Hi, the crews we supply keep asking for a short set of video tripod legs, for shots from just off the floor up to table height. Just the legs: they have their own fluid heads with a 100 mm half ball, tied down from below by an M10 or 3/8-16 stud. The head should still level on ground that's 15 degrees out. Head and camera together go up to 25 kg. The top of the bowl should come down to 240 mm and go up to 600 mm, and I'd like the whole thing to weigh 3.3 kg.

It'll be used outdoors in rain, mud and sand, and the next day on a polished studio floor. There the feet mustn't creep outwards or scratch; on grass or soil they have to bite. People set these up with one hand on the camera, so each leg should lock or free with one movement of one hand, with no more than 70 N of push. The legs shouldn't flop about when you pick it up, and it has to fold without anything being taken off. When a lock wears, the user should be able to set it again with an ordinary hand tool.

Plan for 2,000 a year, priced in the middle of the professional range. We're a small camera-support maker: the tooling budget won't stretch to left and right versions of the same piece, and two people assemble everything at a bench with hand tools and simple jigs.

The designer's answer:

**What 25 kg does at the lowest stance**

1. **Design load.** 25 kg is 245 N; I use 300 N on the bowl. The hard case is two legs sharing it, 150 N each, with the legs nearly flat. At the design's widest splay of 69.4° a leg carries 150 / cos 69.4° = 426 N, and whatever ties the feet carries 150 × tan 69.4° = 399 N. So each leg lock must hold 600 N and each tie 400 N.

**Reaching 240 and 600 mm**

2. **One telescoping stage.** The closed leg is 468 mm from hinge to foot pivot. With the feet in, a 600 mm bowl needs 634 mm, so 166 mm of extension. One stage gives 230 mm. Two stages would add three more locks and a second movement per leg.

3. **Feet that move out.** With the feet at their inner setting the closed legs stand 395 mm high. For 240 mm the feet must go out by 111 mm; the spreader gives 120 mm.

4. **Paired tubes.** Each leg has two outer tubes, 104 mm apart, and two inner ones, 58 mm apart, all 16 x 1.5 mm anodised 6061-T6. A single tube with the same metal would be 30.5 mm across, but its inner section could turn and would need a key. A pair can't turn. The twelve tubes weigh about 0.76 kg; in steel they would weigh 2.2 kg.

**Keeping the feet from creeping**

5. **A spreader on the floor.** A spreader halfway up, at the end of the outer tubes, leaves 330 mm of leg below it at full height. There 150 N bends the inner tubes with 22 N·m: about 50 MPa, and 3 mm of give at the foot. Tied at the foot, the leg is nearly a pure strut. The lower guide still has lugs with a 5 mm pin, so a mid-level spreader can be added.

6. **Toothed arms.** Each sliding arm runs in an inner arm. A knob draws a steel nut plate with eight teeth into 2 mm serrations. 400 N over 8 × 21.4 × 1.9 mm shears the nylon with 1.2 MPa. Friction alone would depend on how hard the user tightens. One turn frees the teeth, and a clip stops the knob after two and a half.

7. **Trays with rubber soles.** The arm pulls 16 mm below the foot's pivot, so the floor load moves outward by 16 × tan(splay). The sole reaches 37 mm out, which puts the load on its very edge at 66.6°. A 240 mm bowl height needs 66.3°, only about 0.5 mm inside that soft edge.

8. **Spikes that stay on.** Each foot has two 11 mm steel spikes, which hang inside the tray on hard floors. On soil a rubber strap is pulled off and the spreader stays behind. At the lowest stance the points clear the tray's floor by 1 mm.

**One lever for two tubes**

9. **Cam and plate.** A split collar on each tube would need two levers a leg, and a screw would need one and a half turns for the 1.5 mm that the cam gives. Here one lever pulls an M6 eye bolt and a plate, which presses both outer tubes against their sleeves. The plate rocks, so the tubes share the force. At 1200 N of pull, 600 N of hold needs shoe and sleeve friction coefficients that add up to 0.5; polyurethane shoes are there for that.

10. **Staying tight.** Two nested disc springs keep the pull as the shoes settle. The cam stops 12° past centre. A 10 mm socket on the lock nut takes up wear.

**Bowl and hinges**

11. **Crown.** The seat is a sphere of 50 mm radius. Its 50 mm bottom hole lets an M10 stud tilt 22°. The legs push their axles into cast saddles, so the caps underneath don't carry the camera.

12. **Hinge friction.** Caps with two nested disc springs each squeeze acetal bushes onto each 8 mm axle with about 700 N. With friction of 0.25, 2 bushes × 2 jaws × 700 N × 0.25 × 4 mm gives 2.8 N·m. One spring would give 1.4 N·m and hold an extended leg only to about 35° of splay; at any splay it needs 1.4 / sin 35° = 2.4 N·m. The bush bears 10 mm from the cap's screw, and the springs' rim 4.8 mm from it on average, so a cap bends with 700 × 10 − 730 × 4.8 = 3500 N·mm: about 250 MPa beside its hole, against a yield of about 340.

**Making 2,000 a year**

All three legs use the same pieces, so there are no left and right versions.

- Yoke, clamp body, lever, guide, foot, hub, arms, knob and tray: injection moulded in PA6-GF30. This asks for walls of about 3 mm, ribs, open pockets and 0.5° of draft. The clamp sleeves are bored after moulding.
- Crown and pressure plate: die-cast A380, powder coated. They need 1 to 4° of draft and even walls; the bowl seat is turned afterwards.
- Bushes in acetal, shoes in TPU: injection moulded. Soles and straps: compression moulded EPDM.
- Tubes: sawn from stock, anodised, then drilled together with their sockets.
- Axles, spikes, knob studs and strap pins: turned. Spikes and studs are laid in the moulds.
- Hinge caps and cam plates: stamped. Nut plates: sintered, then tapped. Release springs: coiled.
- Bought: eye bolts, nuts, screws, disc springs, pins, washers, clips and the split ring.

**Assembly**

1. Press the axle into the yoke; bond the outer tubes in, drill in a jig and pin.
2. Slide on the clamp body; bond and pin the inner tubes into it.
3. Slide on the guide and fix it to the outer tubes; fix the foot to the inner ones.
4. Fit cam plate, lever with eye bolt, release spring, plate with shoes, disc springs and lock nut.
5. Push on the bushes, lay each axle in the crown, fit the caps and set the friction.
6. Build the spreader: hub, ring, arms, nut plates, knobs, clips, trays, soles and strap pins.
7. Stand the feet in the trays, button on the straps and hook them over. Set each lock against a test load.

**Check against the brief**

- 100 mm half ball, M10 or 3/8-16 stud, 15° of levelling: met, 22° with M10.
- 25 kg: to be tested. The pressure plate has the least margin, an estimated 111 MPa beside the nut against a yield of 160, and one corner close to yield; a larger radius there has to be worked out for repeated locking. The knob studs, which the arms' pull bends with about 200 MPa, need testing too.
- 240 to 600 mm: met, 217 to 673 mm.
- 3.3 kg: missed, about 3.7 kg. I see no cheap way to lose 0.4 kg, and the changes below add some: would that do?
- One movement per leg, 70 N: missed. One movement locks the leg's length, but its spread is locked by a knob, which takes at least a turn; the lever's push is estimated at 39 N, to be tested. A cam lever must replace the knob: the teeth need 0.8 mm and the leg's cam gives 1.5 mm; its push, and its room beside the folded leg, have to be worked out.
- No creeping or scratching: the arms tie the feet and rubber meets the floor; grip to be tested. From about 240 mm down, on a slippery floor, the trays can rock about 3°: at the lowest stance the load lies 43 mm out, so tray and sole must reach past that.
- Bite on soil: missed. The spikes' bite is to be tested, but without the spreader only the soil and the hinge friction hold the splay. A mid-level spreader on the guides' lugs must come with the legs for soil; its strength, and its room at 240 mm, where the lugs come close to the ground, have to be worked out.
- Legs that don't flop: to be tested, also wet. The friction's estimated 2.8 N·m is above the 2.4 N·m that holds an extended leg at any splay. If the coefficient drops below 0.22, the bushes need a grippier plastic.
- Folding with nothing removed: met, once the legs and arms are pushed in. Lifting the ring, with the other hand on the crown against the hinge friction, brings the legs in to about 9°, and the hands close the rest.
- Rain, mud and sand: nothing is sealed. Most pockets drain, but two small ones in each clamp body open upward and can hold water, so each needs a drain hole through its floor; to be tested.
- Lock reset with a hand tool: met, with a 10 mm socket on the lock nut.
- No left and right versions, bench assembly: met; the three legs share every piece, and the steps above take hand tools, a drilling jig and a hand press.
- Middle price: not costed. Tooling, pieces and bench time at 2,000 a year have to be priced before release.

The soil spreader and arm levers aren't in the model that follows yet. Both hold up its release, the spreader most of all: without it a camera could come down.

Bonded and pinned tubes keep the legs simple, but a bent tube means a new leg section.

design.py (build123d, millimetres) builds the pieces and their assembly, and ends with product, the parts list, where each made piece names the folder of its shop programs. Its other words: bodies: what moves as one, the first standing still; joins: how the copies of a body hold; joints: a tree, each at 0 in the pose drawn; stops: copies that meet at the end of a range; loops: pins that close a linkage; followers: pushed along until they touch; springs: their two ends; order: each copy with the way it comes from, and how far; show: about six seconds of the product at work; in_place: wound, tied or threaded where it sits; carries: the load of its use; yearly: how many are made in a year; spec: the ratings, loads, sizes and flows of such a product. Part 1 of 2:

FILE: design.py
"""Short twin-tube video tripod with a 100 mm bowl, on its ground spreader."""
from math import asin, atan2, cos, degrees, hypot, radians, sin, tan

from build123d import *


DRAFT, CAST_DRAFT, CORE_DRAFT = 0.5, 1, 2  # mouldings; outside and inside of die castings
WALL, RIB, EDGE, BLANK_R, PLAY, TIGHT = 3, 2.4, 1, 2, 0.3, 0.08
M5_DRILL, M5_HOLE, M6_HOLE = 4.2, 5.5, 6.6

# Crown: z from its underside, r from the middle
CROWN_H, CROWN_WALL, LOBE_R, LOBE_W, DOME_R, DOME_TOP = 31, 4, 71, 114, 320, 35
BOWL_R, BOWL_Z, BOWL_WALL, RIM_R = 50, 39, 4.5, 54  # seat for a standard 100 mm half ball
STUD_HOLE = 50  # for an M10 or 3/8-16 tie-down stud
WINDOW_W, WINDOW_R, WINDOW_TOP = 42, (37, 47.5), 16.5
HINGE_R, HINGE_UP, RECESS_W, RECESS_H = 62, 8, 64, 20.5
AXLE_D, AXLE_L, EAR_W, EAR_CORE = 8, 92, 12, 5
BUSH_R, BUSH_L, BUSH_SLIT, FLANGE_R, FLANGE_T = 5.2, 14, 1.2, 6.5, 1.1
CAP_R, CAP_W, CAP_T, CAP_X, CAP_SCREW_R, CAP_HEEL, CAP_GAP = (39, 67), 15, 3, 39.5, 52, 4, 0.8
CAP_THREAD, CAP_DRILL = 11, 18  # depths of the M5 holes
DISC_T = 0.7  # disc springs: outside, bore, and the cone's height free and fitted
CAP_DISC, CLAMP_DISC = (15, 5.2, 0.55, 0.15), (18, 6.2, 0.7, 0.3)  # as nested pairs: 1460 N; 1200 N

# Leg: lengths run down it from the hinge; y is 0 on the outer tubes, and -y is outward
SPLAY, HINGE_OUT = 42.5, 6
TUBE_D, TUBE_WALL, SOCKET_R, OUTER_X, INNER_X, INNER_OUT = 16, 1.5, 11.5, 52, 29, 8.5
GLUED_D, SLIDING_D = TUBE_D + 0.2, TUBE_D + 0.4
SHOULDER, YOKE_END, YOKE_BOW, TONGUE_W, TONGUE_R, FACET_END, YOKE_RIBS = 13, 49, 21, 61, 11.5, 28, 21
CLAMP_TOP, SLEEVE_END, CLAMP_END, BLOCK_W, CLAMP_FRONT, CLAMP_BACK = 80, 113, 130, 81, 20, 13.5
GUIDE_TOP, BAR_TOP, GUIDE_END, BAR_W, DRAIN_D = 343.5, 360, 377, 88, 8
LUG_X, LUG_W, LUG_IN, LUG_R, LUG_PIN_L = 20, 14, 24, 6.5, 45
BLOCK_END, SHANK_END, SHANK_R, FACET_W, LEG_L = 412, 450, 15, 49, 468
FOOT_WINDOW, FOOT_WINDOW_AT = (30, 18), 399
WEEP_D, FOOT_DRAIN_AT = 4, 438.5  # drains of the guide's pockets and the foot's shank
OUTER_TUBE, INNER_TUBE = (SHOULDER + WALL, GUIDE_END - WALL), (CLAMP_TOP + WALL, BLOCK_END - 4)
TUBE_PIN_D, TUBE_PIN_L, TUBE_PIN_IN, TUBE_PIN_PAST = 3, 20, 8, 9  # the last two from the socket's mouth (in the foot, from the tube's end) and past the tube's axis
STROKE = BAR_TOP - CLAMP_END
BOLT_AT, LUG_AT = (CLAMP_TOP + SLEEVE_END) / 2, (BAR_TOP + GUIDE_END) / 2
OUTER_PINS, INNER_PINS = [YOKE_END - TUBE_PIN_IN, GUIDE_TOP + TUBE_PIN_IN], [CLAMP_END - TUBE_PIN_IN, INNER_TUBE[1] - TUBE_PIN_IN]
YOKE_PINS, GUIDE_PINS = ([(s * OUTER_X, 0, -at) for s in (1, -1)] for at in OUTER_PINS)
CLAMP_PINS, FOOT_PINS = ([(s * INNER_X, -INNER_OUT, -at) for s in (1, -1)] for at in INNER_PINS)

# Clamp: depths from the outer tubes' plane
LEVER_W, LEVER_L, LEVER_TOP, HEEL, GRIP_W, GRIP_T, CURL_R, GROOVE_PITCH = 36, 93, 11, 15, 19, 5, 16, 5.5
EAR_T, EAR_OUT, SIGHT_SLOT, LEVER_PIN_D, LEVER_PIN_L = 4.5, 40, (6, 2.2), 6, 35
CAM_R, CAM_THROW, PAST_CENTRE, CAM_PLATE_W, CAM_PLATE_T, LEVER_OPEN = 8, 2, 12, 26, 1, 90
PLATE_L, PLATE_W, PLATE_FRONT, PLATE_BACK, NUT_SEAT = 108, 26.5, 3.5, 16.5, 8
PLATE_STEP, PLATE_GAP, SHOE_X, SHOE_SEAT, SHOE_KEY, SHOE_SQUEEZE, SPRING_SEAT = 43, 1.5, 45, 10, 1.5, 0.3, 16.5
SPRING_D, SPRING_WIRE, SPRING_FREE, SPRING_ROOM, SPRING_L = 10, 1, 30, 12, SPRING_SEAT + PLATE_FRONT
EYE_D, EYE_W, EYE_BOLT_L = 14, 7, 50  # DIN 444 eye bolt
CAM_Y, CAM_Z = CAM_THROW * sin(radians(PAST_CENTRE)), -CAM_THROW * cos(radians(PAST_CENTRE))
CAM_SHUT = CAM_R - CAM_Z
LEVER_OUT = CLAMP_FRONT + CAM_PLATE_T + CAM_SHUT

# Foot's horns, from the middle of the saddle
SADDLE_R, HORN_D, HORN_X, HORN_DROP, HORN_LEAN, HORN_L, STRAP_SEAT, HOOK_H, HOOK_RAMP = 9, 14, 18, 4, 14, (60, 23), 41.5, 5, 30
SPIKE_D, SPIKE_L = 9, 11
SPIKE_SHANK_D, SPIKE_SHANK_L, SPIKE_GROOVE = 6, 16, (7, 10)

# Spreader: x from the middle, z from the floor
PIN_Z, PIN_D, SADDLE_Z = 13, 5, 29
SOLE, SOLE_W, SOLE_T, SOLE_DRAIN, PLUG_D, PLUG_BARB, PLUG_PITCH, FLOOR_T = (-30, 37), 30, 3, 14, 8, 0.8, 48, 2.5
HUB_R, HUB_W, HUB_PIN, RING_D, RING_WIRE, RING_HOLE, RING_EYE_W, RING_LEAN, SEAM_W = 45, 51, 28, 32, 1.4, 3.8, 5, 20, 1.2
ARM_W, ARM_LOW, ARM_TOP, ARM_END, BRIDGE_L, SLIDE_LOW, SLIDE_TOP = 42, 4.5, 21.5, 309, 20, 6, 18
KNOB_X, KNOB_D, KNOB_H, KNOB_FLUTES, KNOB_RIBS, GUARD_H, GUARD_L = 190, 48, 8.5, 18, 6, 7, 46
NUT_L, NUT_W, NUT_T, NUT_DROP, WEB, REACH, WASHER_T = 16, 28, 5, 2.5, 3.5, 120, 1.6
TOOTH_PITCH, TOOTH_H = 2, 0.9  # serration of 90 degrees
STUD_L, STUD_THREAD, STUD_HEAD_D, STUD_HEAD_H, STUD_SUNK = 20, 13, 10, 4, 1.5  # M6
CLIP_GROOVE_D, CLIP_GROOVE_W, CLIP_D, CLIP_T = 4, 0.8, 9, 0.7  # DIN 6799 E-clip
TRAY_PIN, FORK_R, FORK_GAP, TRAY_PIN_L, HUB_PIN_L = 332, 7, 32.5, 40, 50
TRAY_W, TRAY_IN, TRAY_OUT, TRAY_TOP, TRAY_LOW_TOP, CHEEKS_W, CHANNEL_W = 48, 24, 38, 19.5, 17, 35, 19
STRAP_T, STRAP_L, STRAP_LEAN, STRAP_EYE_R, STRAP_EYE_W, STRAP_PIN_D, STRAP_PIN_L = 10, 88, 10, 11.5, 11, 9, 61
STRAP_STRETCH, NECK_D, NECK_L = 6, 6, 8
HUB_TOP, TEETH_Z, STUD_Z, KNOB_TURN = ARM_TOP + 4, SLIDE_TOP - WEB, ARM_TOP + WASHER_T + STUD_SUNK, 360 * NUT_DROP
RING_Z, PIVOT_HOLE, CLIP_Z = HUB_TOP + 4, PIN_D + PLAY, TEETH_Z - NUT_T - NUT_DROP - CLIP_T
PLUGS = [(sum(SOLE) / 2 + s * PLUG_PITCH / 2, 0) for s in (1, -1)]

# The saddles lie on the line of the inner tubes
SIN, COS = sin(radians(SPLAY)), cos(radians(SPLAY))
SADDLE_X = HINGE_R + LEG_L * SIN + (INNER_OUT - HINGE_OUT) * COS
HINGE_Z = SADDLE_Z + LEG_L * COS - (INNER_OUT - HINGE_OUT) * SIN

ON_BASE = (Align.CENTER, Align.CENTER, Align.MIN)
UNDER = (Align.CENTER, Align.CENTER, Align.MAX)
SUB, KEEP = Mode.SUBTRACT, Mode.INTERSECT
SIDES = (1, -1)
SADDLE = Pos(0, -INNER_OUT, -LEG_L) * Rot(SPLAY, 0, 0)  # upright on the saddle, in the leg
HORNS = [SADDLE * Pos(0, -s * HORN_X, -HORN_DROP) * Rot(-s * HORN_LEAN, 0, 0) for s in SIDES]
LEGS = range(3)
ARM = [Rot(0, 0, 120 * k - 90) for k in LEGS]  # x outward along a spreader arm
LEG = [Rot(0, 0, 120 * k) * Pos(0, -HINGE_R, HINGE_Z) * Rot(-SPLAY, 0, 0) * Pos(0, HINGE_OUT, 0) for k in LEGS]
CLAMP = [leg * Pos(0, 0, -BOLT_AT) * Rot(90, 0, 0) for leg in LEG]  # z outward along the eye bolt
LEVER = [at * Pos(0, 0, LEVER_OUT) * Rot(-DRAFT, 0, 0) for at in CLAMP]  # on its pin, square to the body's front
CROWN = Pos(0, 0, HINGE_Z - HINGE_UP)
CAPS = [at * Pos(CAP_SCREW_R, s * CAP_X, HINGE_UP - BUSH_R) for at in ARM for s in SIDES]
FLANGE_X = RECESS_W / 2 - HINGE_UP * tan(radians(CORE_DRAFT)) - FLANGE_T
BUSHES = [CROWN * at * Pos(HINGE_R, s * FLANGE_X, HINGE_UP) * Plane((0, 0, 0), (-s, 0, 0), (0, s, 0)).location for at in ARM for s in SIDES]
LUG_PIN = Pos(-LUG_PIN_L / 2, LUG_IN, -LUG_AT) * Rot(0, 90, 0)


def level(z):
    return Plane.XY.offset(z)


def pair(x, y=0):
    return Locations((x, y), (-x, y))


def span(x0, x1, width, radius=0, mode=Mode.ADD):
    """A rectangle from x0 to x1."""
    with BuildSketch() as plan, Locations(((x0 + x1) / 2, 0)):
        RectangleRounded(x1 - x0, width, radius) if radius else Rectangle(x1 - x0, width)
    add(plan.sketch, mode=mode)


def draw(start, *heights, angle=DRAFT, mode=Mode.ADD, on=Plane.XY):
    """Extrudes the last sketch from start to each of the heights, with draft: it narrows on the way."""
    plans = extrude(amount=1, mode=Mode.PRIVATE).faces().group_by(Axis.Z)[0]
    solids = []
    for end in heights:
        way = Vector(0, 0, end - start)
        for plan in plans:
            prism = Solid.extrude(plan, way)
            walls = prism.faces().filter_by(Plane.XY, reverse=True)
            solids.append(on * Pos(0, 0, start) * prism.draft(walls, Plane((0, 0, 0), z_dir=way), angle))
    add(Part() + solids, mode=mode)


def ends(builder):
    """The edges round the top and the bottom."""
    levels = builder.edges().group_by(Axis.Z)
    return levels[0] + levels[-1]


def socket(depth):
    """The room for a glued tube, from its floor at z = 0 upward."""
    return Solid.make_cone(GLUED_D / 2, GLUED_D / 2 + depth * tan(radians(DRAFT)), depth).rotate(Axis.Z, 45)


def pin_holes(places):
    """Drilled from the inward face through socket and tube together, once the tube is glued in."""
    with BuildPart() as holes, Locations(*[Pos(at) * Pos(0, -TUBE_PIN_PAST - 0.2, 0) * Rot(-90, 0, 0) for at in places]):
        Cylinder(TUBE_PIN_D / 2, TUBE_PIN_L + 5, align=ON_BASE)
        Cone(0, TUBE_PIN_D / 2, 0.3 * TUBE_PIN_D, align=UNDER)
    return holes.part


def make_rod(d, length):
    with BuildPart() as rod:
        Cylinder(d / 2, length, align=ON_BASE)
        chamfer(rod.edges().filter_by(GeomType.CIRCLE), d / 10)
    return rod.part


def across(length):
    """Lays a rod along x, centred."""
    return Pos(-length / 2, 0, 0) * Rot(0, 90, 0)


def crown_plan(inset=0):
    with BuildSketch() as plan:
        with PolarLocations(0, 3, -90):
            span(0, LOBE_R - inset, LOBE_W - 2 * inset)
        notches, corners = plan.vertices().group_by(lambda v: round(hypot(v.X, v.Y)))
        fillet(corners, 9 - inset)
        fillet(notches, 3 + inset)
    return plan.sketch


def crown_recesses():
    with BuildPart() as recesses:
        with BuildSketch(), PolarLocations(0, 3, -90):
            span(HINGE_R, LOBE_R + 8, RECESS_W)
        draw(0, RECESS_H, angle=CORE_DRAFT)
    return recesses.part


def saddle_section(radius):
    """Round about the axle, with drafted sides down to the cap."""
    with BuildSketch() as section:
        Circle(radius)
        Trapezoid(2 * (radius + BUSH_R * tan(radians(CORE_DRAFT))), BUSH_R, 90 - CORE_DRAFT, align=(Align.CENTER, Align.MAX))
        split(bisect_by=Plane.XZ.offset(BUSH_R), keep=Keep.BOTTOM)
    return section.sketch


def make_crown(stock=0):
    """With stock, the casting before its seat is turned and its holes are tapped."""
    with BuildPart() as crown:
        with BuildSketch():
            add(crown_plan())
        draw(0, DOME_TOP + 1, angle=CAST_DRAFT)
        with Locations((0, 0, DOME_TOP - DOME_R)):
            Sphere(DOME_R, rotation=(0, 90, 0), mode=KEEP)
        fillet(crown.faces().filter_by(GeomType.SPHERE).edges(), 1.5)
        Cylinder(RIM_R, CROWN_H, align=ON_BASE)
        split(bisect_by=level(CROWN_H), keep=Keep.BOTTOM)
        with BuildPart():  # the bowl's outside, for the head's clamp cup
            with Locations((0, 0, BOWL_Z)):
                Sphere(BOWL_R + BOWL_WALL)
            split(bisect_by=level(1), keep=Keep.BOTTOM)
        with BuildPart(mode=SUB):  # cored from below, round six ears and the ribs behind the windows
            with BuildSketch():
                add(crown_plan(CROWN_WALL))
            draw(0, CROWN_H, angle=CORE_DRAFT)
            with BuildSketch():
                with PolarLocations(0, 3, -90), Locations((0, CAP_X), (0, -CAP_X)):
                    span(CAP_R[0], CAP_SCREW_R, CROWN_WALL, 1)
                    with Locations((CAP_SCREW_R, 0)):
                        Circle(5)
                with PolarLocations(0, 3, 90), Locations((0, 4.5), (0, -4.5)):
                    span(BOWL_R + 1, LOBE_R, RIB, 1)
            draw(0, CROWN_H, angle=-CORE_DRAFT, mode=SUB)
            with BuildSketch(), PolarLocations(0, 3, -90), GridLocations(0, RECESS_W + EAR_W, 1, 2):
                span(HINGE_R - BUSH_R - WALL, LOBE_R + 4, EAR_W, 1.5)
                span(HINGE_R - BUSH_R + 0.5, HINGE_R + BUSH_R - 0.5, EAR_CORE, 1.5, mode=SUB)
            draw(0, CROWN_H, angle=-CORE_DRAFT, mode=SUB)
            with Locations((0, 0, DOME_TOP - DOME_R)):
                Sphere(DOME_R - CROWN_WALL, rotation=(0, 90, 0), mode=KEEP)
            with Locations((0, 0, BOWL_Z)):
                Sphere(BOWL_R + BOWL_WALL, mode=SUB)
        add(crown_recesses(), mode=SUB)
        with Locations((0, 0, BOWL_Z)):
            Sphere(BOWL_R - stock, mode=SUB)
        with BuildSketch(Plane.XZ):  # the seat is two bands, with a cast relief between them
            with Locations((0, BOWL_Z)):
                Circle(BOWL_R + 0.8)
            Polygon((31, -10), (45.8, -10), (47.5, 25.5), (31, 25.5), align=None, mode=KEEP)
        revolve(axis=Axis.Z, mode=SUB)
        with BuildSketch():
            Circle(STUD_HOLE / 2 + 0.3)
        draw(0, BOWL_Z - BOWL_R - 2 * BOWL_WALL, angle=CORE_DRAFT, mode=SUB)
        with BuildSketch() as windows:
            with PolarLocations(0, 3, 90):
                span(WINDOW_R[0] - 8, BOWL_R, WINDOW_W)
            Circle(WINDOW_R[1], mode=KEEP)
            Circle(WINDOW_R[0], mode=SUB)
            fillet(windows.vertices(), 3)
        draw(WINDOW_TOP + 8, -8, angle=CORE_DRAFT, mode=SUB)
        with BuildSketch():  # a land under each window's top edge
            with PolarLocations(0, 3, 90):
                span(WINDOW_R[0], BOWL_R, WINDOW_W - 3)
            Circle(WINDOW_R[1] + 2.6, mode=KEEP)
        draw(WINDOW_TOP - 8, WINDOW_TOP, angle=CORE_DRAFT, mode=SUB)
        with BuildPart(mode=Mode.PRIVATE) as seat:  # in each ear: the cap's heel, its gap, the bush's saddle and an M5 hole
            for start, top in ((CAP_R[0] - 1, 0), (CAP_R[0] + CAP_HEEL, CAP_GAP)):
                with BuildSketch():
                    span(start - CAP_SCREW_R, CAP_R[1] + 0.5 - CAP_SCREW_R, CAP_W + 2)
                draw(BUSH_R - HINGE_UP, top, angle=CORE_DRAFT)
            with BuildSketch(Plane.XZ), Locations((HINGE_R - CAP_SCREW_R, BUSH_R)):
                add(saddle_section(BUSH_R))
            extrude(amount=CAP_W / 2 + 1, both=True)
            if stock:
                Cone(1.9, 1.3, CAP_GAP + CAP_DRILL, align=ON_BASE)
            else:
                Cylinder(2.5, CAP_GAP + CAP_THREAD, align=ON_BASE)
                Cylinder(M5_DRILL / 2, CAP_GAP + CAP_DRILL, align=ON_BASE)
        with Locations(*CAPS):
            add(seat.part, mode=SUB)
    return crown.part


def make_hinge_cap():
    """A strap clamp about its screw: the heel lies on the crown, and two nested disc springs press the nose on the bush."""
    with BuildPart() as cap:
        with BuildSketch():
            span(CAP_R[0] - CAP_SCREW_R, CAP_R[1] - CAP_SCREW_R, CAP_W, BLANK_R)
            Circle(M5_HOLE / 2, mode=SUB)
        extrude(amount=-CAP_T)
    return cap.part


def make_hinge_bush():
    """z along the axle. The cap squeezes its two jaws onto the axle; the flange is the tongue's thrust washer."""
    with BuildPart() as bush:
        with BuildSketch():
            add(saddle_section(FLANGE_R))
        extrude(amount=2 * FLANGE_T)
        split(bisect_by=level(FLANGE_T).rotated((-CORE_DRAFT, 0, 0)), keep=Keep.BOTTOM)  # its back lies on the ear's draft
        with BuildSketch():
            add(saddle_section(BUSH_R))
            Rectangle(2 * FLANGE_R, BUSH_SLIT, mode=SUB)
        extrude(amount=BUSH_L)
        Hole(AXLE_D / 2 + 0.02)
        split(bisect_by=Plane((0, -BUSH_R, 0)).rotated((CAST_DRAFT, 0, 0)))
    return bush.part


def make_hinge_axle():
    """Straight-knurled near one end, where it grips the yoke."""
    return make_rod(AXLE_D, AXLE_L)


def yoke_plan(inset=0):
    rise, radius = YOKE_BOW - SOCKET_R, SOCKET_R - inset
    turn = atan2(2 * rise * OUTER_X, OUTER_X**2 - rise**2)  # where the bowed front runs into the round ends
    x, y = OUTER_X + radius * sin(turn), -radius * cos(turn)
    with BuildSketch() as plan:
        with BuildLine():
            ThreePointArc((-x, y), (0, inset - YOKE_BOW), (x, y))
            for s in SIDES:
                ThreePointArc((s * x, y), (s * (OUTER_X + radius), 0), (s * OUTER_X, radius))
            Line((-OUTER_X, radius), (OUTER_X, radius))
        make_face()
    return plan.sketch


def yoke_knuckle(inset=0):
    """The yoke from the side: round about the axle, with a facet that runs out into the bowed front."""
    radius, slope = TONGUE_R - inset, (YOKE_BOW - HINGE_OUT - TONGUE_R) / FACET_END
    with BuildPart() as knuckle:
        with BuildSketch(Plane.YZ), Locations((-HINGE_OUT, 0)):
            Circle(radius)
            Polygon((-radius, 0), (-radius - slope * YOKE_END, -YOKE_END), (YOKE_BOW, -YOKE_END), (YOKE_BOW, -SHOULDER - inset),
                    (radius + 1, -SHOULDER - inset), (radius, 0), align=None)
        extrude(amount=2 * OUTER_X, both=True)
    return knuckle.part


def make_yoke(drilled=True):
    with BuildPart() as yoke:
        with BuildSketch():
            add(yoke_plan())
        draw(-YOKE_END, TONGUE_R + 1)
        with BuildSketch(), pair(TONGUE_W / 2 + 20):
            Rectangle(40, 3 * YOKE_BOW)
        draw(-SHOULDER, TONGUE_R + 2, angle=-DRAFT, mode=SUB)
        add(yoke_knuckle(), mode=KEEP)
        fillet(yoke.edges().filter_by(lambda e: abs(e.center().Z + SHOULDER) < 0.01 and abs(e.center().X) > TONGUE_W / 2 + 1), EDGE)
        with BuildPart(mode=SUB):  # ribbed pockets, which reach up into the tongue
            with BuildSketch():
                add(yoke_plan(WALL))
                span(-OUTER_X + 7, OUTER_X - 7, 3 * YOKE_BOW, mode=KEEP)
            draw(-YOKE_END, TONGUE_R)
            with BuildSketch():
                with pair(OUTER_X):
                    Circle(SOCKET_R)
                with GridLocations(YOKE_RIBS, 0, 3, 1):
                    Rectangle(RIB - 0.4, 3 * YOKE_BOW)
                with pair((OUTER_X + YOKE_RIBS) / 2, -3):
                    Rectangle(OUTER_X - YOKE_RIBS, RIB - 0.4)
            draw(-YOKE_END, TONGUE_R, angle=-DRAFT, mode=SUB)
            with BuildSketch(), pair(TONGUE_W / 2 - 4 + 20):
                Rectangle(40, 3 * YOKE_BOW)
            draw(-SHOULDER - WALL, TONGUE_R + 2, angle=-DRAFT, mode=SUB)
            add(yoke_knuckle(WALL), mode=KEEP)
        with Locations(*[Pos(s * OUTER_X, 0, -OUTER_TUBE[0]) * Rot(180, 0, 0) for s in SIDES]):
            add(socket(YOKE_END - OUTER_TUBE[0]), mode=SUB)
        with Locations((0, -HINGE_OUT, 0)):
            Cylinder((AXLE_D - TIGHT) / 2, TONGUE_W + 2, rotation=(0, 90, 0), mode=SUB)
        if drilled:
            add(pin_holes(YOKE_PINS), mode=SUB)
    return yoke.part


def make_tube(top, bottom, pins):
    """Hangs down from z = 0. pins: the places along the leg where it is drilled together with its sockets."""
    with BuildPart() as tube:
        Cylinder(TUBE_D / 2, bottom - top, align=UNDER)
        Hole(TUBE_D / 2 - TUBE_WALL)
        with Locations(*[(0, 0, top - at) for at in pins]):
            Cylinder(TUBE_PIN_D / 2, TUBE_D + 2, rotation=(90, 0, 0), mode=SUB)
    return tube.part


def make_outer_tube():
    return make_tube(*OUTER_TUBE, OUTER_PINS)


def make_inner_tube():
    return make_tube(*INNER_TUBE, INNER_PINS)

def clamp_back_core():
    """The frame for the pressure plate, the spring's room and the bolt's hole, from the inward face."""
    with BuildPart() as core:
        with BuildSketch(), Locations((0, -BOLT_AT)):
            RectangleRounded(PLATE_L + 0.8, PLATE_W + 0.8, 1.5)
        draw(-CLAMP_BACK - 1, PLATE_GAP - PLATE_FRONT, on=Plane.XZ)
        with BuildSketch(), Locations((0, -BOLT_AT - SPRING_ROOM / 2)):  # it runs on up to the top wall
            RectangleRounded(SPRING_ROOM, (PLATE_W + SPRING_ROOM) / 2, 3, align=(Align.CENTER, Align.MIN))
        draw(-PLATE_FRONT, SPRING_SEAT, on=Plane.XZ)
        with BuildSketch(), Locations((0, -BOLT_AT)):
            Circle(M6_HOLE / 2 + 0.2)
        draw(-PLATE_FRONT, CLAMP_FRONT + 1, on=Plane.XZ)
    return core.part


def sleeve_bores(bored):
    """Cored with draft, then bored through. Clamped, the tubes lie on the sleeves' fronts."""
    with BuildPart() as bores:
        with BuildSketch(level(-CLAMP_TOP)), pair(OUTER_X, (SLIDING_D - TUBE_D) / 2):
            Circle(SLIDING_D / 2 if bored else TUBE_D / 2)
        extrude(amount=CLAMP_TOP - SLEEVE_END, taper=0 if bored else CAST_DRAFT)
    return bores.part

def make_clamp_body(drilled=True):
    front, back = CLAMP_FRONT + (SLEEVE_END - BOLT_AT) * tan(radians(DRAFT)), SOCKET_R - INNER_OUT
    with BuildSketch() as block, Locations((0, (back - front) / 2)):
        RectangleRounded(BLOCK_W, back + front, 8)
    with BuildPart() as body:
        with BuildSketch():  # sleeves, flared into the block
            with Locations((0, (CLAMP_BACK - SOCKET_R) / 2)):
                RectangleRounded(2 * (OUTER_X + SOCKET_R), CLAMP_BACK + SOCKET_R, SOCKET_R)
            with Locations((0, -SOCKET_R)):
                Trapezoid(2 * OUTER_X - 4, 7, 26, rotation=180, align=(Align.CENTER, Align.MIN))
            add(block.sketch)
        draw(-SLEEVE_END, -CLAMP_TOP)
        with BuildSketch():
            add(block.sketch)
        draw(-SLEEVE_END, -CLAMP_END)
        fillet(ends(body), EDGE)
        with BuildSketch(), pair((LEVER_W + EAR_T) / 2 + PLAY, -(EAR_OUT + front - 2) / 2):  # ears, stepped at the top
            RectangleRounded(EAR_T, EAR_OUT - front + 2, 1)
        draw(-SLEEVE_END, -CLAMP_TOP - WALL)
        with BuildSketch(), Locations((0, 1.5 - LEVER_OUT - 10)):
            Rectangle(BLOCK_W, 20)
        draw(8 - BOLT_AT, -CLAMP_TOP, angle=-DRAFT, mode=SUB)
        with BuildSketch(Plane.YZ), Locations((-LEVER_OUT, -BOLT_AT)):
            SlotOverall(*SIGHT_SLOT, rotation=90)
        extrude(amount=LEVER_W, both=True, mode=SUB)
        with BuildSketch():  # ribbed pockets between the sockets
            with Locations((0, -INNER_OUT)):
                Rectangle(2 * INNER_X - 12, 2 * SOCKET_R - 7.5)
            with pair(INNER_X, -INNER_OUT):
                Circle(SOCKET_R - 0.5, mode=SUB)
            with Locations((0, -INNER_OUT)):
                Rectangle(SPRING_ROOM + 2 * RIB, 2 * SOCKET_R, mode=SUB)
            with pair(SPRING_D / 2 + 12.5, -INNER_OUT):
                Rectangle(20, RIB - 0.4, mode=SUB)
        draw(-CLAMP_END, -INNER_TUBE[0], mode=SUB)
        with BuildSketch(), Locations((0, -INNER_OUT)):  # the middle one ends under the spring's room
            Rectangle(SPRING_ROOM, 2 * SOCKET_R - 7.5)
        draw(-CLAMP_END, -BOLT_AT - SPRING_ROOM / 2 - WALL, mode=SUB)
        with Locations(*[Pos(s * INNER_X, -INNER_OUT, -INNER_TUBE[0]) * Rot(180, 0, 0) for s in SIDES]):
            add(socket(CLAMP_END - INNER_TUBE[0]), mode=SUB)
        with BuildSketch() as flare:  # the flares are cored from the top
            Polygon((INNER_X + 8, -2), (INNER_X + 8, -14.5), (OUTER_X - 4, -9.2), (OUTER_X - 4, -2), align=None)
            with Locations((INNER_X, -INNER_OUT), (OUTER_X, 0)):
                Circle(SOCKET_R - 0.8, mode=SUB)
            fillet(flare.vertices(), 0.8)
            mirror(about=Plane.YZ)
        draw(-CLAMP_TOP, WALL - SLEEVE_END, mode=SUB)
        add(sleeve_bores(drilled), mode=SUB)
        add(clamp_back_core(), mode=SUB)
        if drilled:
            add(pin_holes(CLAMP_PINS), mode=SUB)
    return body.part


def make_pressure_plate():
    """On the bolt's axis, z outward from the outer tubes' plane."""
    with BuildPart() as plate:
        for length, end in ((PLATE_L, PLATE_BACK), (2 * PLATE_STEP, PLATE_FRONT)):
            with BuildSketch():
                RectangleRounded(length, PLATE_W, 1.5)
            draw(-SHOE_SEAT, -end, angle=CORE_DRAFT)
        with BuildSketch():
            with GridLocations(52, 11, 2, 2):
                RectangleRounded(27, 7.5, 2)
            Circle(CLAMP_DISC[0] / 2 + 0.9)  # for the disc springs and the lock nut
        draw(-PLATE_BACK, -NUT_SEAT, angle=2 * CORE_DRAFT, mode=SUB)
        with BuildSketch(), pair(SHOE_X + 2):
            RectangleRounded(8, 18.5, 2)
        draw(-PLATE_BACK, 0.8 - PLATE_BACK, angle=2 * CORE_DRAFT, mode=SUB)
        with BuildSketch():
            Circle(M6_HOLE / 2 + 0.3)
        draw(-PLATE_FRONT, -NUT_SEAT, angle=2 * CORE_DRAFT, mode=SUB)
        with BuildSketch(), PolarLocations(0, 2):  # for the shoes' keys
            span(SHOE_X + 1, PLATE_L / 2 - 2.5, PLATE_W - 7, 1)
        draw(-SHOE_SEAT, -SHOE_SEAT - SHOE_KEY - 0.1, angle=2 * CORE_DRAFT, mode=SUB)
    return plate.part


def make_brake_shoe():
    """Keyed into the plate's end, and drawn into the tube by its squeeze."""
    with BuildPart() as shoe:
        with BuildSketch():
            span(SHOE_X, PLATE_L / 2, PLATE_W - 1.5, 1)
        draw(-SHOE_SEAT, 4.5 - SHOE_SEAT, angle=CORE_DRAFT)
        with BuildSketch():
            span(SHOE_X + 1.1, PLATE_L / 2 - 2.6, PLATE_W - 7.2, 1)
        draw(-SHOE_SEAT, -SHOE_SEAT - SHOE_KEY, angle=2 * CORE_DRAFT)
        with Locations((OUTER_X, 0, SHOE_SQUEEZE)):
            Cylinder(TUBE_D / 2, PLATE_W, rotation=(90, 0, 0), mode=SUB)
    return shoe.part


def make_cam_plate():
    """Takes the cam's wear."""
    with BuildPart() as plate:
        with BuildSketch():
            RectangleRounded(LEVER_W, CAM_PLATE_W, BLANK_R)
            Circle(M6_HOLE / 2, mode=SUB)
        extrude(amount=CAM_PLATE_T)
    return plate.part


def lever_underside():
    """From the tip to the cam, seen from the side, about the pin."""
    with BuildLine() as under:
        tip = RadiusArc((-LEVER_L, LEVER_TOP - CURL_R), (GRIP_T + 0.5 - LEVER_L, LEVER_TOP - CURL_R), -3.5)
        hook = RadiusArc(tip @ 1, (CURL_R + 2 - LEVER_L, LEVER_TOP - GRIP_T), CURL_R - 2)
        Polyline(hook @ 1, (-HEEL - 1.5, LEVER_TOP - GRIP_T), (-HEEL, -CAM_SHUT), (CAM_Y, -CAM_SHUT))
        CenterArc((CAM_Y, CAM_Z), CAM_R, -90, 90)
    return under.line


def lever_side(inset=0):
    """All under the lever's curled back, less a skin."""
    with BuildPart() as side:
        with BuildSketch(Plane.YZ) as profile:
            Polygon((inset - LEVER_L, -HEEL), (CAM_Y + CAM_R + 0.2, -HEEL), (CAM_Y + CAM_R - 0.2, LEVER_TOP - inset), (inset - LEVER_L, LEVER_TOP - inset), align=None)
            fillet(profile.vertices().group_by(Axis.X)[0].sort_by(Axis.Y)[-1], CURL_R - inset)
            fillet(profile.vertices().group_by(Axis.Y)[-1].sort_by(Axis.X)[-1], 1.5)
        extrude(amount=LEVER_W, both=True)
    return side.part


def under_lever():
    with BuildPart() as room:
        with BuildSketch(Plane.YZ):
            with BuildLine():
                add(lever_underside())
                Polyline((CAM_Y + CAM_R, CAM_Z), (LEVER_L, CAM_Z), (LEVER_L, -LEVER_L), (-2 * LEVER_L, -LEVER_L),
                         (-2 * LEVER_L, LEVER_TOP - CURL_R), (-LEVER_L, LEVER_TOP - CURL_R))
            make_face()
        extrude(amount=2 * LEVER_W, both=True)
    return room.part


def lever_ribs():
    """Two ribs under the grip, deepest at its root."""
    under = LEVER_TOP - GRIP_T
    with BuildPart() as ribs:
        with BuildSketch(), pair(GROOVE_PITCH / 2 + 0.2, -LEVER_L / 2):
            Rectangle(3.5, LEVER_L - 2 * HEEL)
        draw(under + 1, -CAM_SHUT)
        with BuildSketch(Plane.YZ):
            Polygon((-HEEL, under + 1), (CURL_R + 2 - LEVER_L, under + 1), (CURL_R + 2 - LEVER_L, under), (-HEEL, under - 5.5), align=None)
        extrude(amount=GRIP_W, both=True, mode=KEEP)
    return ribs.part


def make_lever():
    """y up the leg, z outward. Shut, the cam is past its centre and the heel lies on the cam plate."""
    with BuildPart() as lever:
        with BuildSketch() as plan:
            with BuildLine():
                head = Polyline((0, HEEL), (LEVER_W / 2, HEEL), (LEVER_W / 2, -HEEL))
                neck = RadiusArc(head @ 1, (GRIP_W / 2, -2.2 * HEEL), -26)
                Polyline(neck @ 1, (GRIP_W / 2, -LEVER_L - 1), (0, -LEVER_L - 1))
                mirror(about=Plane.YZ)
            make_face()
            fillet(plan.vertices().filter_by(lambda v: v.Y < -LEVER_L and abs(v.X) > 1), 7)
        draw(-CAM_SHUT - 1, LEVER_TOP + 1)
        add(lever_side(), mode=KEEP)
        add(under_lever(), mode=SUB)
        add(lever_ribs())
        Cylinder(LEVER_PIN_D / 2, LEVER_W + 2, rotation=(0, 90, 0), mode=SUB)
        with BuildSketch(), pair(LEVER_W / 2 - 7, -4):  # the head is cored from the underside
            RectangleRounded(5, 17, 1.5)
        draw(-CAM_SHUT - 1, LEVER_TOP - 4, mode=SUB)
        with BuildSketch():  # room for the bolt's eye
            Rectangle(EYE_W + 1, 2 * HEEL - 5)
        draw(-CAM_SHUT, EYE_D / 2 + 0.4, mode=SUB)
        with BuildPart(mode=SUB):  # grip grooves
            with BuildSketch(), Locations((0, -LEVER_L / 2 - 16)), GridLocations(GROOVE_PITCH, 0, 3, 1):
                SlotOverall(LEVER_L - 22, 2, rotation=90)
            draw(LEVER_TOP + 0.5, LEVER_TOP - CURL_R + 3)
            add(lever_side(0.8), mode=SUB)
        with Locations((0, -12.5, LEVER_TOP + 39)):  # thumb dimple
            Sphere(40, rotation=(0, -90, 0), mode=SUB)
    return lever.part


def make_guide(drilled=True):
    with BuildPart() as guide:
        with BuildSketch():
            SlotCenterToCenter(2 * OUTER_X, 2 * SOCKET_R)
            with Locations((0, -INNER_OUT)):
                SlotOverall(BAR_W, 2 * SOCKET_R)
        draw(-LUG_AT, -GUIDE_TOP, -GUIDE_END)
        fillet(ends(guide), EDGE)
        with BuildPart(mode=SUB):  # above the bar stand only the sockets, and a wall with two ribs between them
            with BuildSketch():
                with Locations((0, -SOCKET_R)):
                    Rectangle(2 * OUTER_X - 6, 4 * SOCKET_R - 2 * WALL - 1)
                with pair(OUTER_X):
                    Circle(SOCKET_R + 0.1, mode=SUB)
                with pair(LUG_X, SOCKET_R - 5):
                    Rectangle(RIB, 5, mode=SUB)
            draw(-BAR_TOP, -GUIDE_TOP + 1, angle=-DRAFT)
        with BuildPart():  # lugs for a mid-level spreader
            with BuildSketch(Plane.YZ), Locations((LUG_IN, -LUG_AT)):
                Circle(LUG_R)
                Rectangle(LUG_IN - SOCKET_R + 1, 10, align=(Align.MAX, Align.CENTER))
            extrude(amount=BAR_W / 2, both=True)
            with BuildSketch(), pair(LUG_X, LUG_IN):
                Rectangle(LUG_W, 2 * LUG_IN)
            draw(-LUG_AT, LUG_R + 1 - LUG_AT, -LUG_R - 1 - LUG_AT, angle=CAST_DRAFT, mode=KEEP)
        with BuildSketch():  # pockets round the tubes, between two ribs
            with Locations((0, SOCKET_R - WALL - 0.5)):
                Rectangle(2 * LUG_X, 2 * SOCKET_R + INNER_OUT - 2 * WALL - 0.5, align=(Align.CENTER, Align.MAX))
                Rectangle(2 * OUTER_X - 6, 2 * SOCKET_R - 2 * WALL - 0.5, align=(Align.CENTER, Align.MAX))
            with pair(OUTER_X):
                Circle(SOCKET_R + 0.1, mode=SUB)
            with pair(INNER_X, -INNER_OUT):
                Circle(SOCKET_R - 0.7, mode=SUB)
            with pair(LUG_X):
                Rectangle(RIB, 4 * SOCKET_R, mode=SUB)
        draw(-BAR_TOP, WALL - GUIDE_END, mode=SUB)
        with BuildSketch(), pair(LUG_X, SOCKET_R + 3.5):  # the lugs are cored from below
            RectangleRounded(LUG_W - 2 * WALL, 7, 1)
        draw(-LUG_AT - LUG_R, 2 - LUG_AT, angle=CAST_DRAFT, mode=SUB)
        with BuildSketch(), Locations((0, SOCKET_R - 6.5)), GridLocations(INNER_X + 4, 0, 3, 1):  # each pocket drains
            Circle(WEEP_D / 2)
        draw(-GUIDE_END, WALL - GUIDE_END, angle=CAST_DRAFT, mode=SUB)
        with BuildSketch(), Locations((0, SOCKET_R - 3)):  # clears the mark of the foot's gate
            RectangleRounded(8, 10, 1)
        draw(-GUIDE_END, 0.4 - GUIDE_END, angle=5, mode=SUB)
        with Locations(*[(s * OUTER_X, 0, -OUTER_TUBE[1]) for s in SIDES]):
            add(socket(OUTER_TUBE[1] - GUIDE_TOP), mode=SUB)
            Cylinder(DRAIN_D / 2, 3 * WALL, mode=SUB)
        with BuildSketch(), pair(INNER_X, -INNER_OUT):
            Circle(SLIDING_D / 2)
        draw(-LUG_AT, -BAR_TOP, -GUIDE_END, angle=-DRAFT, mode=SUB)
        add(LUG_PIN * make_rod(PIN_D, LUG_PIN_L), mode=SUB)
        if drilled:
            add(pin_holes(GUIDE_PINS), mode=SUB)
    return guide.part


def spike_outline():
    """Radius and height from the horn's end; the groove keys the shank in the moulding."""
    shank = SPIKE_SHANK_D / 2
    return [(0, -SPIKE_L), (0.3, -SPIKE_L), (SPIKE_D / 2, -1), (SPIKE_D / 2, 0), (shank, 0), (shank, SPIKE_GROOVE[0]), (shank - 0.6, SPIKE_GROOVE[0]),
            (shank - 0.6, SPIKE_GROOVE[1]), (shank, SPIKE_GROOVE[1]), (shank, SPIKE_SHANK_L), (0, SPIKE_SHANK_L)]


def make_spike():
    with BuildPart() as spike:
        with BuildSketch(Plane.XZ):
            Polygon(*spike_outline(), align=None)
        revolve(axis=Axis.Z)
    return spike.part


def foot_window():
    """In the inward face, through to the pocket."""
    with BuildPart() as window:
        with BuildSketch(), Locations((0, -FOOT_WINDOW_AT)):
            RectangleRounded(*FOOT_WINDOW, 2)
        draw(INNER_OUT - SHANK_R - 1, INNER_OUT - SHANK_R + 4, angle=CORE_DRAFT, on=Plane.XZ)
    return window.part


def make_foot(drilled=True):
    axis, upright = Plane((0, -INNER_OUT, 0)), Plane(SADDLE * Location(Plane.YZ))
    half, end_r = SHANK_R + 0.5, SOCKET_R - 0.5
    corner = end_r * cos(radians(45))
    with BuildPart() as foot:
        with BuildSketch(axis.offset(-GUIDE_END)):  # block: two round ends, chamfered into a facet on each face
            with BuildLine():
                end = RadiusArc((INNER_X + corner, -corner), (INNER_X + corner, corner), -end_r)
                mirror(Polyline(end @ 1, (FACET_W / 2, half - 0.3), (0, half)), Plane.XZ)
                mirror(about=Plane.YZ)
            make_face()
        extrude(amount=GUIDE_END - BLOCK_END - 4)
        with BuildSketch(Plane.XZ):  # its lower face rises to the sides
            Polygon((-BLOCK_W, 3 - BLOCK_END), (0, -BLOCK_END - 3), (BLOCK_W, 3 - BLOCK_END), (0, 0), align=None)
        extrude(amount=2 * SHANK_R, both=True, mode=KEEP)
        fillet(foot.edges().filter_by(lambda e: e.center().Z < 5 - BLOCK_END and abs(e.center().X) > 1), EDGE)
        with BuildPart() as horns:
            with Locations(HORNS[0]):
                Cylinder(HORN_D / 2, HORN_L[0], align=ON_BASE)
            hook = Plane(SADDLE * Pos(0, 0, STRAP_SEAT + HOOK_H) * Rot(HOOK_RAMP, 0, 0))  # the strap rides up this slope, and drops behind the horn
            split(bisect_by=hook, keep=Keep.BOTTOM)
            fillet(horns.faces().filter_by(hook).edges(), 2)
            with Locations(HORNS[1]):
                Cylinder(HORN_D / 2, HORN_L[1], align=ON_BASE)
            with BuildSketch():  # the web between the horns; its top is the strap's seat
                Polygon((-HORN_X + 1, 0), (HORN_X - 1, 0), (HORN_X - 4, 20), (HORN_X - 4, STRAP_SEAT - 1.9), (-4, STRAP_SEAT + 1.3), align=None)
                Circle(SADDLE_R + 0.15, mode=SUB)
            draw(0, HORN_D / 2 - 1, 1 - HORN_D / 2, on=upright)
            for s in SIDES:  # it is cored from both sides
                with BuildSketch() as pocket:
                    Polygon((-16, 15), (-9, 13.5), (-9.5, 6), (9.5, 6), (9, 13.5), (HORN_X - 4, 15), (HORN_X - 4, STRAP_SEAT - 5.5),
                            (-3, STRAP_SEAT - 3.5), (-3, STRAP_SEAT), (-10.5, STRAP_SEAT - 4.5), align=None)
                    Circle(SADDLE_R + WALL, mode=SUB)
                    fillet(pocket.vertices(), 1)
                draw(s * (HORN_D / 2 + 0.5), s * 2, angle=CORE_DRAFT, mode=SUB, on=upright)
        with BuildPart() as shank:
            with Locations(axis.offset(-GUIDE_END)):
                Cylinder(SHANK_R, SHANK_END - GUIDE_END, align=UNDER)
            fillet(shank.edges().sort_by(Axis.Z)[0], 8)
        with BuildSketch():  # pocket between the sockets, and the shank's core
            RectangleRounded(FACET_W - 2, 2 * (half - WALL - 0.2), 1)
            with pair(INNER_X):
                Circle(end_r, mode=SUB)
        draw(-GUIDE_END, 1.5 - BLOCK_END, mode=SUB, on=axis)
        with BuildPart(mode=SUB) as core:
            with BuildSketch():
                Circle(SHANK_R - WALL - 0.1)
            draw(1.5 - BLOCK_END, 4.5 - SHANK_END, angle=CAST_DRAFT, on=axis)
            fillet(core.edges().sort_by(Axis.Z)[0], 4.5)
        with Locations(*[(s * INNER_X, -INNER_OUT, -INNER_TUBE[1]) for s in SIDES]):
            add(socket(INNER_TUBE[1] - GUIDE_END), mode=SUB)
        add(foot_window(), mode=SUB)
        with Locations((0, SHANK_R - INNER_OUT, -FOOT_DRAIN_AT)):  # drain at the shank's lowest point
            Cylinder(WEEP_D / 2, SHANK_R, rotation=(90, 0, 45), mode=SUB)
        if drilled:
            add(pin_holes(FOOT_PINS), mode=SUB)
        with Locations(*HORNS):
            add(make_spike(), mode=SUB)
    return foot.part


def hub_forks():
    with BuildPart() as forks:
        with BuildSketch(), PolarLocations(0, 3, -90):
            span(HUB_PIN - 13, HUB_R + 4, ARM_W + 2 * PLAY)
        draw(ARM_LOW, ARM_TOP)
    return forks.part


def make_hub(drilled=True):
    """Its roof is the stop that keeps the arms flat."""
    with BuildPart() as hub:
        with BuildSketch() as plan:
            with PolarLocations(0, 3, -90):
                span(0, HUB_R + 1, HUB_W)
            Circle(HUB_R, mode=KEEP)
            fillet(plan.vertices(), 2)
        draw(ARM_LOW, HUB_TOP)
        fillet(hub.faces().sort_by(Axis.Z)[-1].edges(), 1)
        add(hub_forks(), mode=SUB)
        with BuildSketch(), PolarLocations(0, 3, 90):  # seams between the three lobes
            span(6, HUB_R, SEAM_W)
        draw(HUB_TOP, HUB_TOP - 1, angle=5, mode=SUB)
        with BuildSketch() as core:  # cored from below
            RegularPolygon(24, 3, rotation=90)
            fillet(core.vertices(), 2)
        draw(ARM_LOW, ARM_TOP, mode=SUB)
        with BuildSketch(Plane.YZ), Locations((0, RING_Z)):  # the ring's eye
            Circle(4)
            Trapezoid(9, RING_Z - HUB_TOP + 1, 83, align=(Align.CENTER, Align.MAX))
        extrude(amount=RING_EYE_W / 2, both=True)
        if drilled:
            with Locations((0, 0, RING_Z)):
                Cylinder(RING_HOLE / 2, RING_EYE_W + 1, rotation=(0, 90, 0), mode=SUB)
            with Locations(*[at * Pos(HUB_PIN, 0, PIN_Z) for at in ARM]):
                Cylinder(PIN_D / 2, HUB_W + 1, rotation=(90, 0, 0), mode=SUB)
    return hub.part


def arm_window():
    """The opening over the bridge that keeps the sliding arm in."""
    with BuildPart() as window:
        with BuildSketch():
            span(ARM_END - BRIDGE_L - 1, ARM_END + 5, ARM_W - 2 * WALL + 0.3)
        draw(ARM_TOP, SLIDE_LOW - PLAY)
    return window.part


def make_inner_arm():
    knuckle = ARM_TOP - PIN_Z
    with BuildPart() as arm:
        with BuildSketch():
            span(HUB_PIN - knuckle, ARM_END, ARM_W)
        draw(ARM_LOW, ARM_TOP)
        fillet(arm.edges().group_by(Axis.Z)[-1].sort_by(Axis.X)[0], knuckle)
        with BuildPart(mode=SUB) as channel:
            with BuildSketch():
                span(HUB_PIN - knuckle + WALL, ARM_END - BRIDGE_L, ARM_W - 2 * WALL)
            draw(ARM_LOW, SLIDE_TOP)
            fillet(channel.edges().group_by(Axis.Z)[-1].sort_by(Axis.X)[0], knuckle - WALL)
        with BuildSketch():  # the bridge under the sliding arm
            span(ARM_END - BRIDGE_L, ARM_END, ARM_W)
        draw(ARM_LOW, SOLE_T, angle=5)
        add(arm_window(), mode=SUB)
        with BuildSketch():  # sunk panel
            span(HUB_R + 2, KNOB_X - GUARD_L, ARM_W - 7, 1)
        draw(ARM_TOP, ARM_TOP - 0.8, angle=5, mode=SUB)
        with BuildPart():  # guards before and behind the knob: a curved wall and four ramps each
            with BuildSketch(), Locations((KNOB_X, 0)):
                Circle(KNOB_D / 2 + 3.5)
                with GridLocations(0, 11, 1, 4):
                    Rectangle(2 * GUARD_L, 2)
                Rectangle(2 * GUARD_L, 35, mode=KEEP)
                Circle(KNOB_D / 2 + 1.5, mode=SUB)
            draw(ARM_TOP, ARM_TOP + GUARD_H)
            with BuildSketch(Plane.XZ), Locations((KNOB_X, ARM_TOP)):
                Polygon((-GUARD_L, 0), (GUARD_L, 0), (KNOB_D / 2, GUARD_H), (-KNOB_D / 2, GUARD_H), align=None)
            extrude(amount=ARM_W, both=True, mode=KEEP)
        with Locations((KNOB_X, 0, ARM_TOP)):
            Hole(M6_HOLE / 2, 5)
        with Locations((HUB_PIN, 0, PIN_Z)):
            Cylinder(PIVOT_HOLE / 2, ARM_W + 1, rotation=(90, 0, 0), mode=SUB)
    return arm.part

def serration(length, height):
    """A row of ridges across the arm, centred on x = 0 and standing on z = 0."""
    with BuildPart() as ridges:
        with BuildSketch(Plane.XZ), GridLocations(TOOTH_PITCH, 0, length // TOOTH_PITCH, 1):
            Trapezoid(TOOTH_PITCH - 0.1, height, 45, align=(Align.CENTER, Align.MIN))
        extrude(amount=NUT_W / 2, both=True)
    return ridges.part

def make_sliding_arm():
    tail, bar = KNOB_X - REACH - NUT_L / 2 - WALL - 1, TRAY_PIN - 14
    with BuildPart() as arm:
        with BuildSketch():  # fork
            span(ARM_END, TRAY_PIN + FORK_R, ARM_W)
            span(bar, TRAY_PIN + FORK_R, FORK_GAP, mode=SUB)
        draw(SLIDE_LOW, PIN_Z + FORK_R)
        fillet(arm.edges().group_by(Axis.Z)[-1].group_by(Axis.X)[-1], FORK_R)
        with BuildSketch():
            span(tail, ARM_END + 2, ARM_W - 2 * WALL - 2 * PLAY, 1.5)
        draw(SLIDE_LOW, SLIDE_TOP)
        with BuildSketch():  # the nut's channel and ribbed pockets
            span(tail + WALL, KNOB_X + NUT_L / 2 + 2, NUT_W + 0.8, 1)
            with Locations((KNOB_X + NUT_L / 2 + 57, 0)), GridLocations(26.5, 0, 4, 1):
                RectangleRounded(26.5 - RIB, NUT_W + 0.8, 1)
        draw(SLIDE_LOW, TEETH_Z, mode=SUB)
        with Locations((KNOB_X - REACH / 2, 0, TEETH_Z)):  # grooves for the nut plate's teeth
            add(serration(REACH + NUT_L, TOOTH_H), mode=SUB)
        with BuildSketch():
            span(ARM_END + WALL, bar - WALL, ARM_W - 8, 1)
        draw(SLIDE_LOW, PIN_Z + FORK_R - WALL, mode=SUB)
        with BuildSketch(), Locations((KNOB_X - REACH / 2 + 0.5, 0)):  # the slot's inner end stops the arm on the M6 stud
            SlotOverall(REACH + 7, M6_HOLE)
        draw(TEETH_Z, SLIDE_TOP, angle=-DRAFT, mode=SUB)
        with Locations((TRAY_PIN, 0, PIN_Z)):
            Cylinder(PIN_D / 2, ARM_W + 1, rotation=(90, 0, 0), mode=SUB)
    return arm.part


def make_nut_plate(hole=6):
    """Tapped M6. Its teeth lock the sliding arm, whose channel keeps it from turning."""
    with BuildPart() as nut:
        with BuildSketch():
            RectangleRounded(NUT_L + 1, NUT_W, 0.5)
        extrude(amount=-NUT_T)
        add(serration(NUT_L, TOOTH_H - 0.1))
        Box(NUT_L, M6_HOLE, TOOTH_H, align=ON_BASE, mode=SUB)  # plain under the arm's slot
        Hole(hole / 2)
    return nut.part


def make_knob_stud():
    """The knurled head is moulded into the knob; an E-clip in the groove keeps the nut plate on."""
    with BuildPart() as stud:
        Cylinder(STUD_HEAD_D / 2, STUD_HEAD_H, align=ON_BASE)
        Cylinder(3, STUD_L, align=UNDER)
        chamfer(stud.edges().sort_by(Axis.Z)[0], 0.6)
        with BuildSketch(level(CLIP_Z - STUD_Z)):
            Circle(3)
            Circle(CLIP_GROOVE_D / 2, mode=SUB)
        extrude(amount=CLIP_GROOVE_W, mode=SUB)
    return stud.part


def make_knob():
    with BuildPart() as knob:
        with BuildSketch():
            Circle(KNOB_D / 2)
            with PolarLocations(KNOB_D / 2 + 7.2, KNOB_FLUTES):
                Circle(8, mode=SUB)
        draw(0, KNOB_H)
        fillet(knob.edges().group_by(Axis.Z)[-1], 0.6)
        with BuildSketch(level(KNOB_H)):
            with PolarLocations(0, KNOB_RIBS, 180 / KNOB_FLUTES):
                span(0, KNOB_D / 2 - 1, 3)
            Circle(12)
            Circle(10, mode=SUB)
        extrude(amount=1.2)
        with BuildSketch():  # cored between spokes
            Circle(KNOB_D / 2 - WALL - 0.5)
            Circle(8, mode=SUB)
            with PolarLocations(0, KNOB_RIBS, 180 / KNOB_FLUTES):
                span(0, KNOB_D / 2, 2, mode=SUB)
        draw(0, KNOB_H - 2.5, mode=SUB)
        with Locations((0, 0, STUD_SUNK)):
            add(make_knob_stud(), mode=SUB)
    return knob.part


def under_saddle():
    """The opening through which the saddle's underside is formed."""
    with BuildPart() as room:
        for z, length, width in ((SOLE_T, 2 * SADDLE_R + 3, CHANNEL_W + 1.6), (SADDLE_Z, 2 * SADDLE_R, CHANNEL_W + 1)):
            with BuildSketch(level(z)):
                Rectangle(length, width)
        loft()
    return room.part


def make_tray():
    """x from the saddle."""
    pin, knuckle = TRAY_PIN - SADDLE_X, TRAY_TOP - PIN_Z
    with BuildPart() as tray:
        with BuildSketch():
            span(-TRAY_IN, TRAY_OUT, TRAY_W, 1.5)
            span(pin + FORK_R + PLAY, 0, ARM_W)
            span(pin - knuckle, 0, FORK_GAP - 2 * PLAY)
        draw(SOLE_T, TRAY_TOP)
        fillet(tray.edges().group_by(Axis.Z)[-1].sort_by(Axis.X)[0], knuckle)
        with BuildSketch(Plane.XZ):  # lower under the strap's eyes
            Polygon((-14, TRAY_TOP), (-7, TRAY_LOW_TOP), (TRAY_OUT, TRAY_LOW_TOP), (TRAY_OUT, TRAY_TOP), align=None)
        extrude(amount=TRAY_W, both=True, mode=SUB)
        with BuildPart():  # cheeks
            with BuildSketch(Plane.XZ) as cheek:
                Polygon((-11, TRAY_LOW_TOP - 1), (TRAY_OUT - 4, TRAY_LOW_TOP - 1), (-9.7, SADDLE_Z + 19), align=None)
                fillet(cheek.vertices().sort_by(Axis.Y)[-1], 10)
            extrude(amount=TRAY_W, both=True)
            with BuildSketch():
                Rectangle(2 * TRAY_OUT, CHEEKS_W)
            draw(TRAY_LOW_TOP - 1, 2 * SADDLE_Z, mode=KEEP)
        with BuildSketch():  # channel for the spikes
            span(-TRAY_IN - 7, TRAY_OUT - 4, CHANNEL_W + 0.4, 2)
        draw(SADDLE_Z + SADDLE_R + 4, SOLE_T + FLOOR_T, mode=SUB)
        with BuildSketch(level(SOLE_T)), Locations(*PLUGS):  # for the sole's plugs
            Circle(PLUG_D / 2)
        extrude(amount=FLOOR_T, mode=SUB)
        add(under_saddle(), mode=SUB)
        with Locations((0, 0, SADDLE_Z)):
            Cylinder(SADDLE_R, CHANNEL_W + 2, rotation=(90, 0, 0))
        with BuildSketch(), GridLocations(0, (CHANNEL_W + TRAY_W) / 2, 1, 2):  # pockets from below
            span(WALL - TRAY_IN, 8, 8.5, 1.5)
            span(8 + RIB, TRAY_OUT - WALL, 8.5, 1.5)
        draw(SOLE_T, TRAY_LOW_TOP - WALL, mode=SUB)
        with BuildSketch():
            with GridLocations(0, 13.5, 1, 2):
                span(pin - 3.5, pin + 9.5, 13.5 - RIB, 1.5)
            with GridLocations(0, 11, 1, 2):
                span(pin, -TRAY_IN - 7 - WALL, 11 - RIB, 1.5)
            with GridLocations(0, (CHANNEL_W + ARM_W) / 2, 1, 2):
                span(pin + 11, 0.5 - TRAY_IN, 6, 1.5)
        draw(SOLE_T, TRAY_TOP - WALL, mode=SUB)
        with BuildPart(mode=SUB):  # and on up into the cheeks
            with BuildSketch(), GridLocations(0, (CHANNEL_W + CHEEKS_W) / 2 + 1, 1, 2):
                span(-7.5, 7.5, RIB, 1)
                span(11, TRAY_OUT - 9, RIB, 1)
            draw(TRAY_LOW_TOP - WALL, SADDLE_Z + 2)
            with BuildSketch(Plane.XZ):
                Polygon((-8, 0), (TRAY_OUT + 13, 0), (-8, SADDLE_Z + 14), align=None)
            extrude(amount=TRAY_W, both=True, mode=KEEP)
        for x, z, d in ((0, SADDLE_Z, STRAP_PIN_D - TIGHT), (pin, PIN_Z, PIVOT_HOLE)):
            with Locations((x, 0, z)):
                Cylinder(d / 2, TRAY_W, rotation=(90, 0, 0), mode=SUB)
    return tray.part


def make_sole():
    """It reaches the tray's outer end, where the floor bears at wide splays. Two barbed plugs hold it, and the channel drains through it."""
    neck, top = PLUG_D / 2, SOLE_T + FLOOR_T
    with BuildPart(mode=Mode.PRIVATE) as plug:
        with BuildSketch(Plane.XZ):
            Polygon((0, SOLE_T), (neck, SOLE_T), (neck, top), (neck + PLUG_BARB, top), (neck + PLUG_BARB, top + 0.5), (neck - 1, top + 3.5), (0, top + 3.5), align=None)
        revolve(axis=Axis.Z)
    with BuildPart() as sole:
        with BuildSketch():
            span(*SOLE, SOLE_W, 3)
            with Locations((sum(SOLE) / 2, 0)):
                RectangleRounded(SOLE_DRAIN, SOLE_DRAIN, 3, mode=SUB)
        extrude(amount=SOLE_T)
        with Locations(*PLUGS):
            add(plug.part)
    return sole.part


def make_strap_pin():
    """Straight-knurled where it grips one cheek of the tray. The strap is buttoned over its ends into two necks."""
    with BuildPart() as pin:
        add(make_rod(STRAP_PIN_D, STRAP_PIN_L))
        with BuildSketch(*[level((STRAP_PIN_L + s * (CHEEKS_W + NECK_L)) / 2) for s in SIDES]):
            Circle(STRAP_PIN_D / 2)
            Circle(NECK_D / 2, mode=SUB)
        extrude(amount=NECK_L / 2, both=True, mode=SUB)
    return pin.part


def eye_bore():
    """A lip that lies in the pin's neck, and a recess for its head."""
    with BuildPart() as bore:
        for d, start in ((NECK_D, 0), (STRAP_PIN_D, NECK_L - 0.2)):
            with BuildSketch(Plane.YZ.offset(CHEEKS_W / 2 + start)):
                Circle(d / 2 + 0.1)
            extrude(amount=STRAP_PIN_L)
    return bore.part
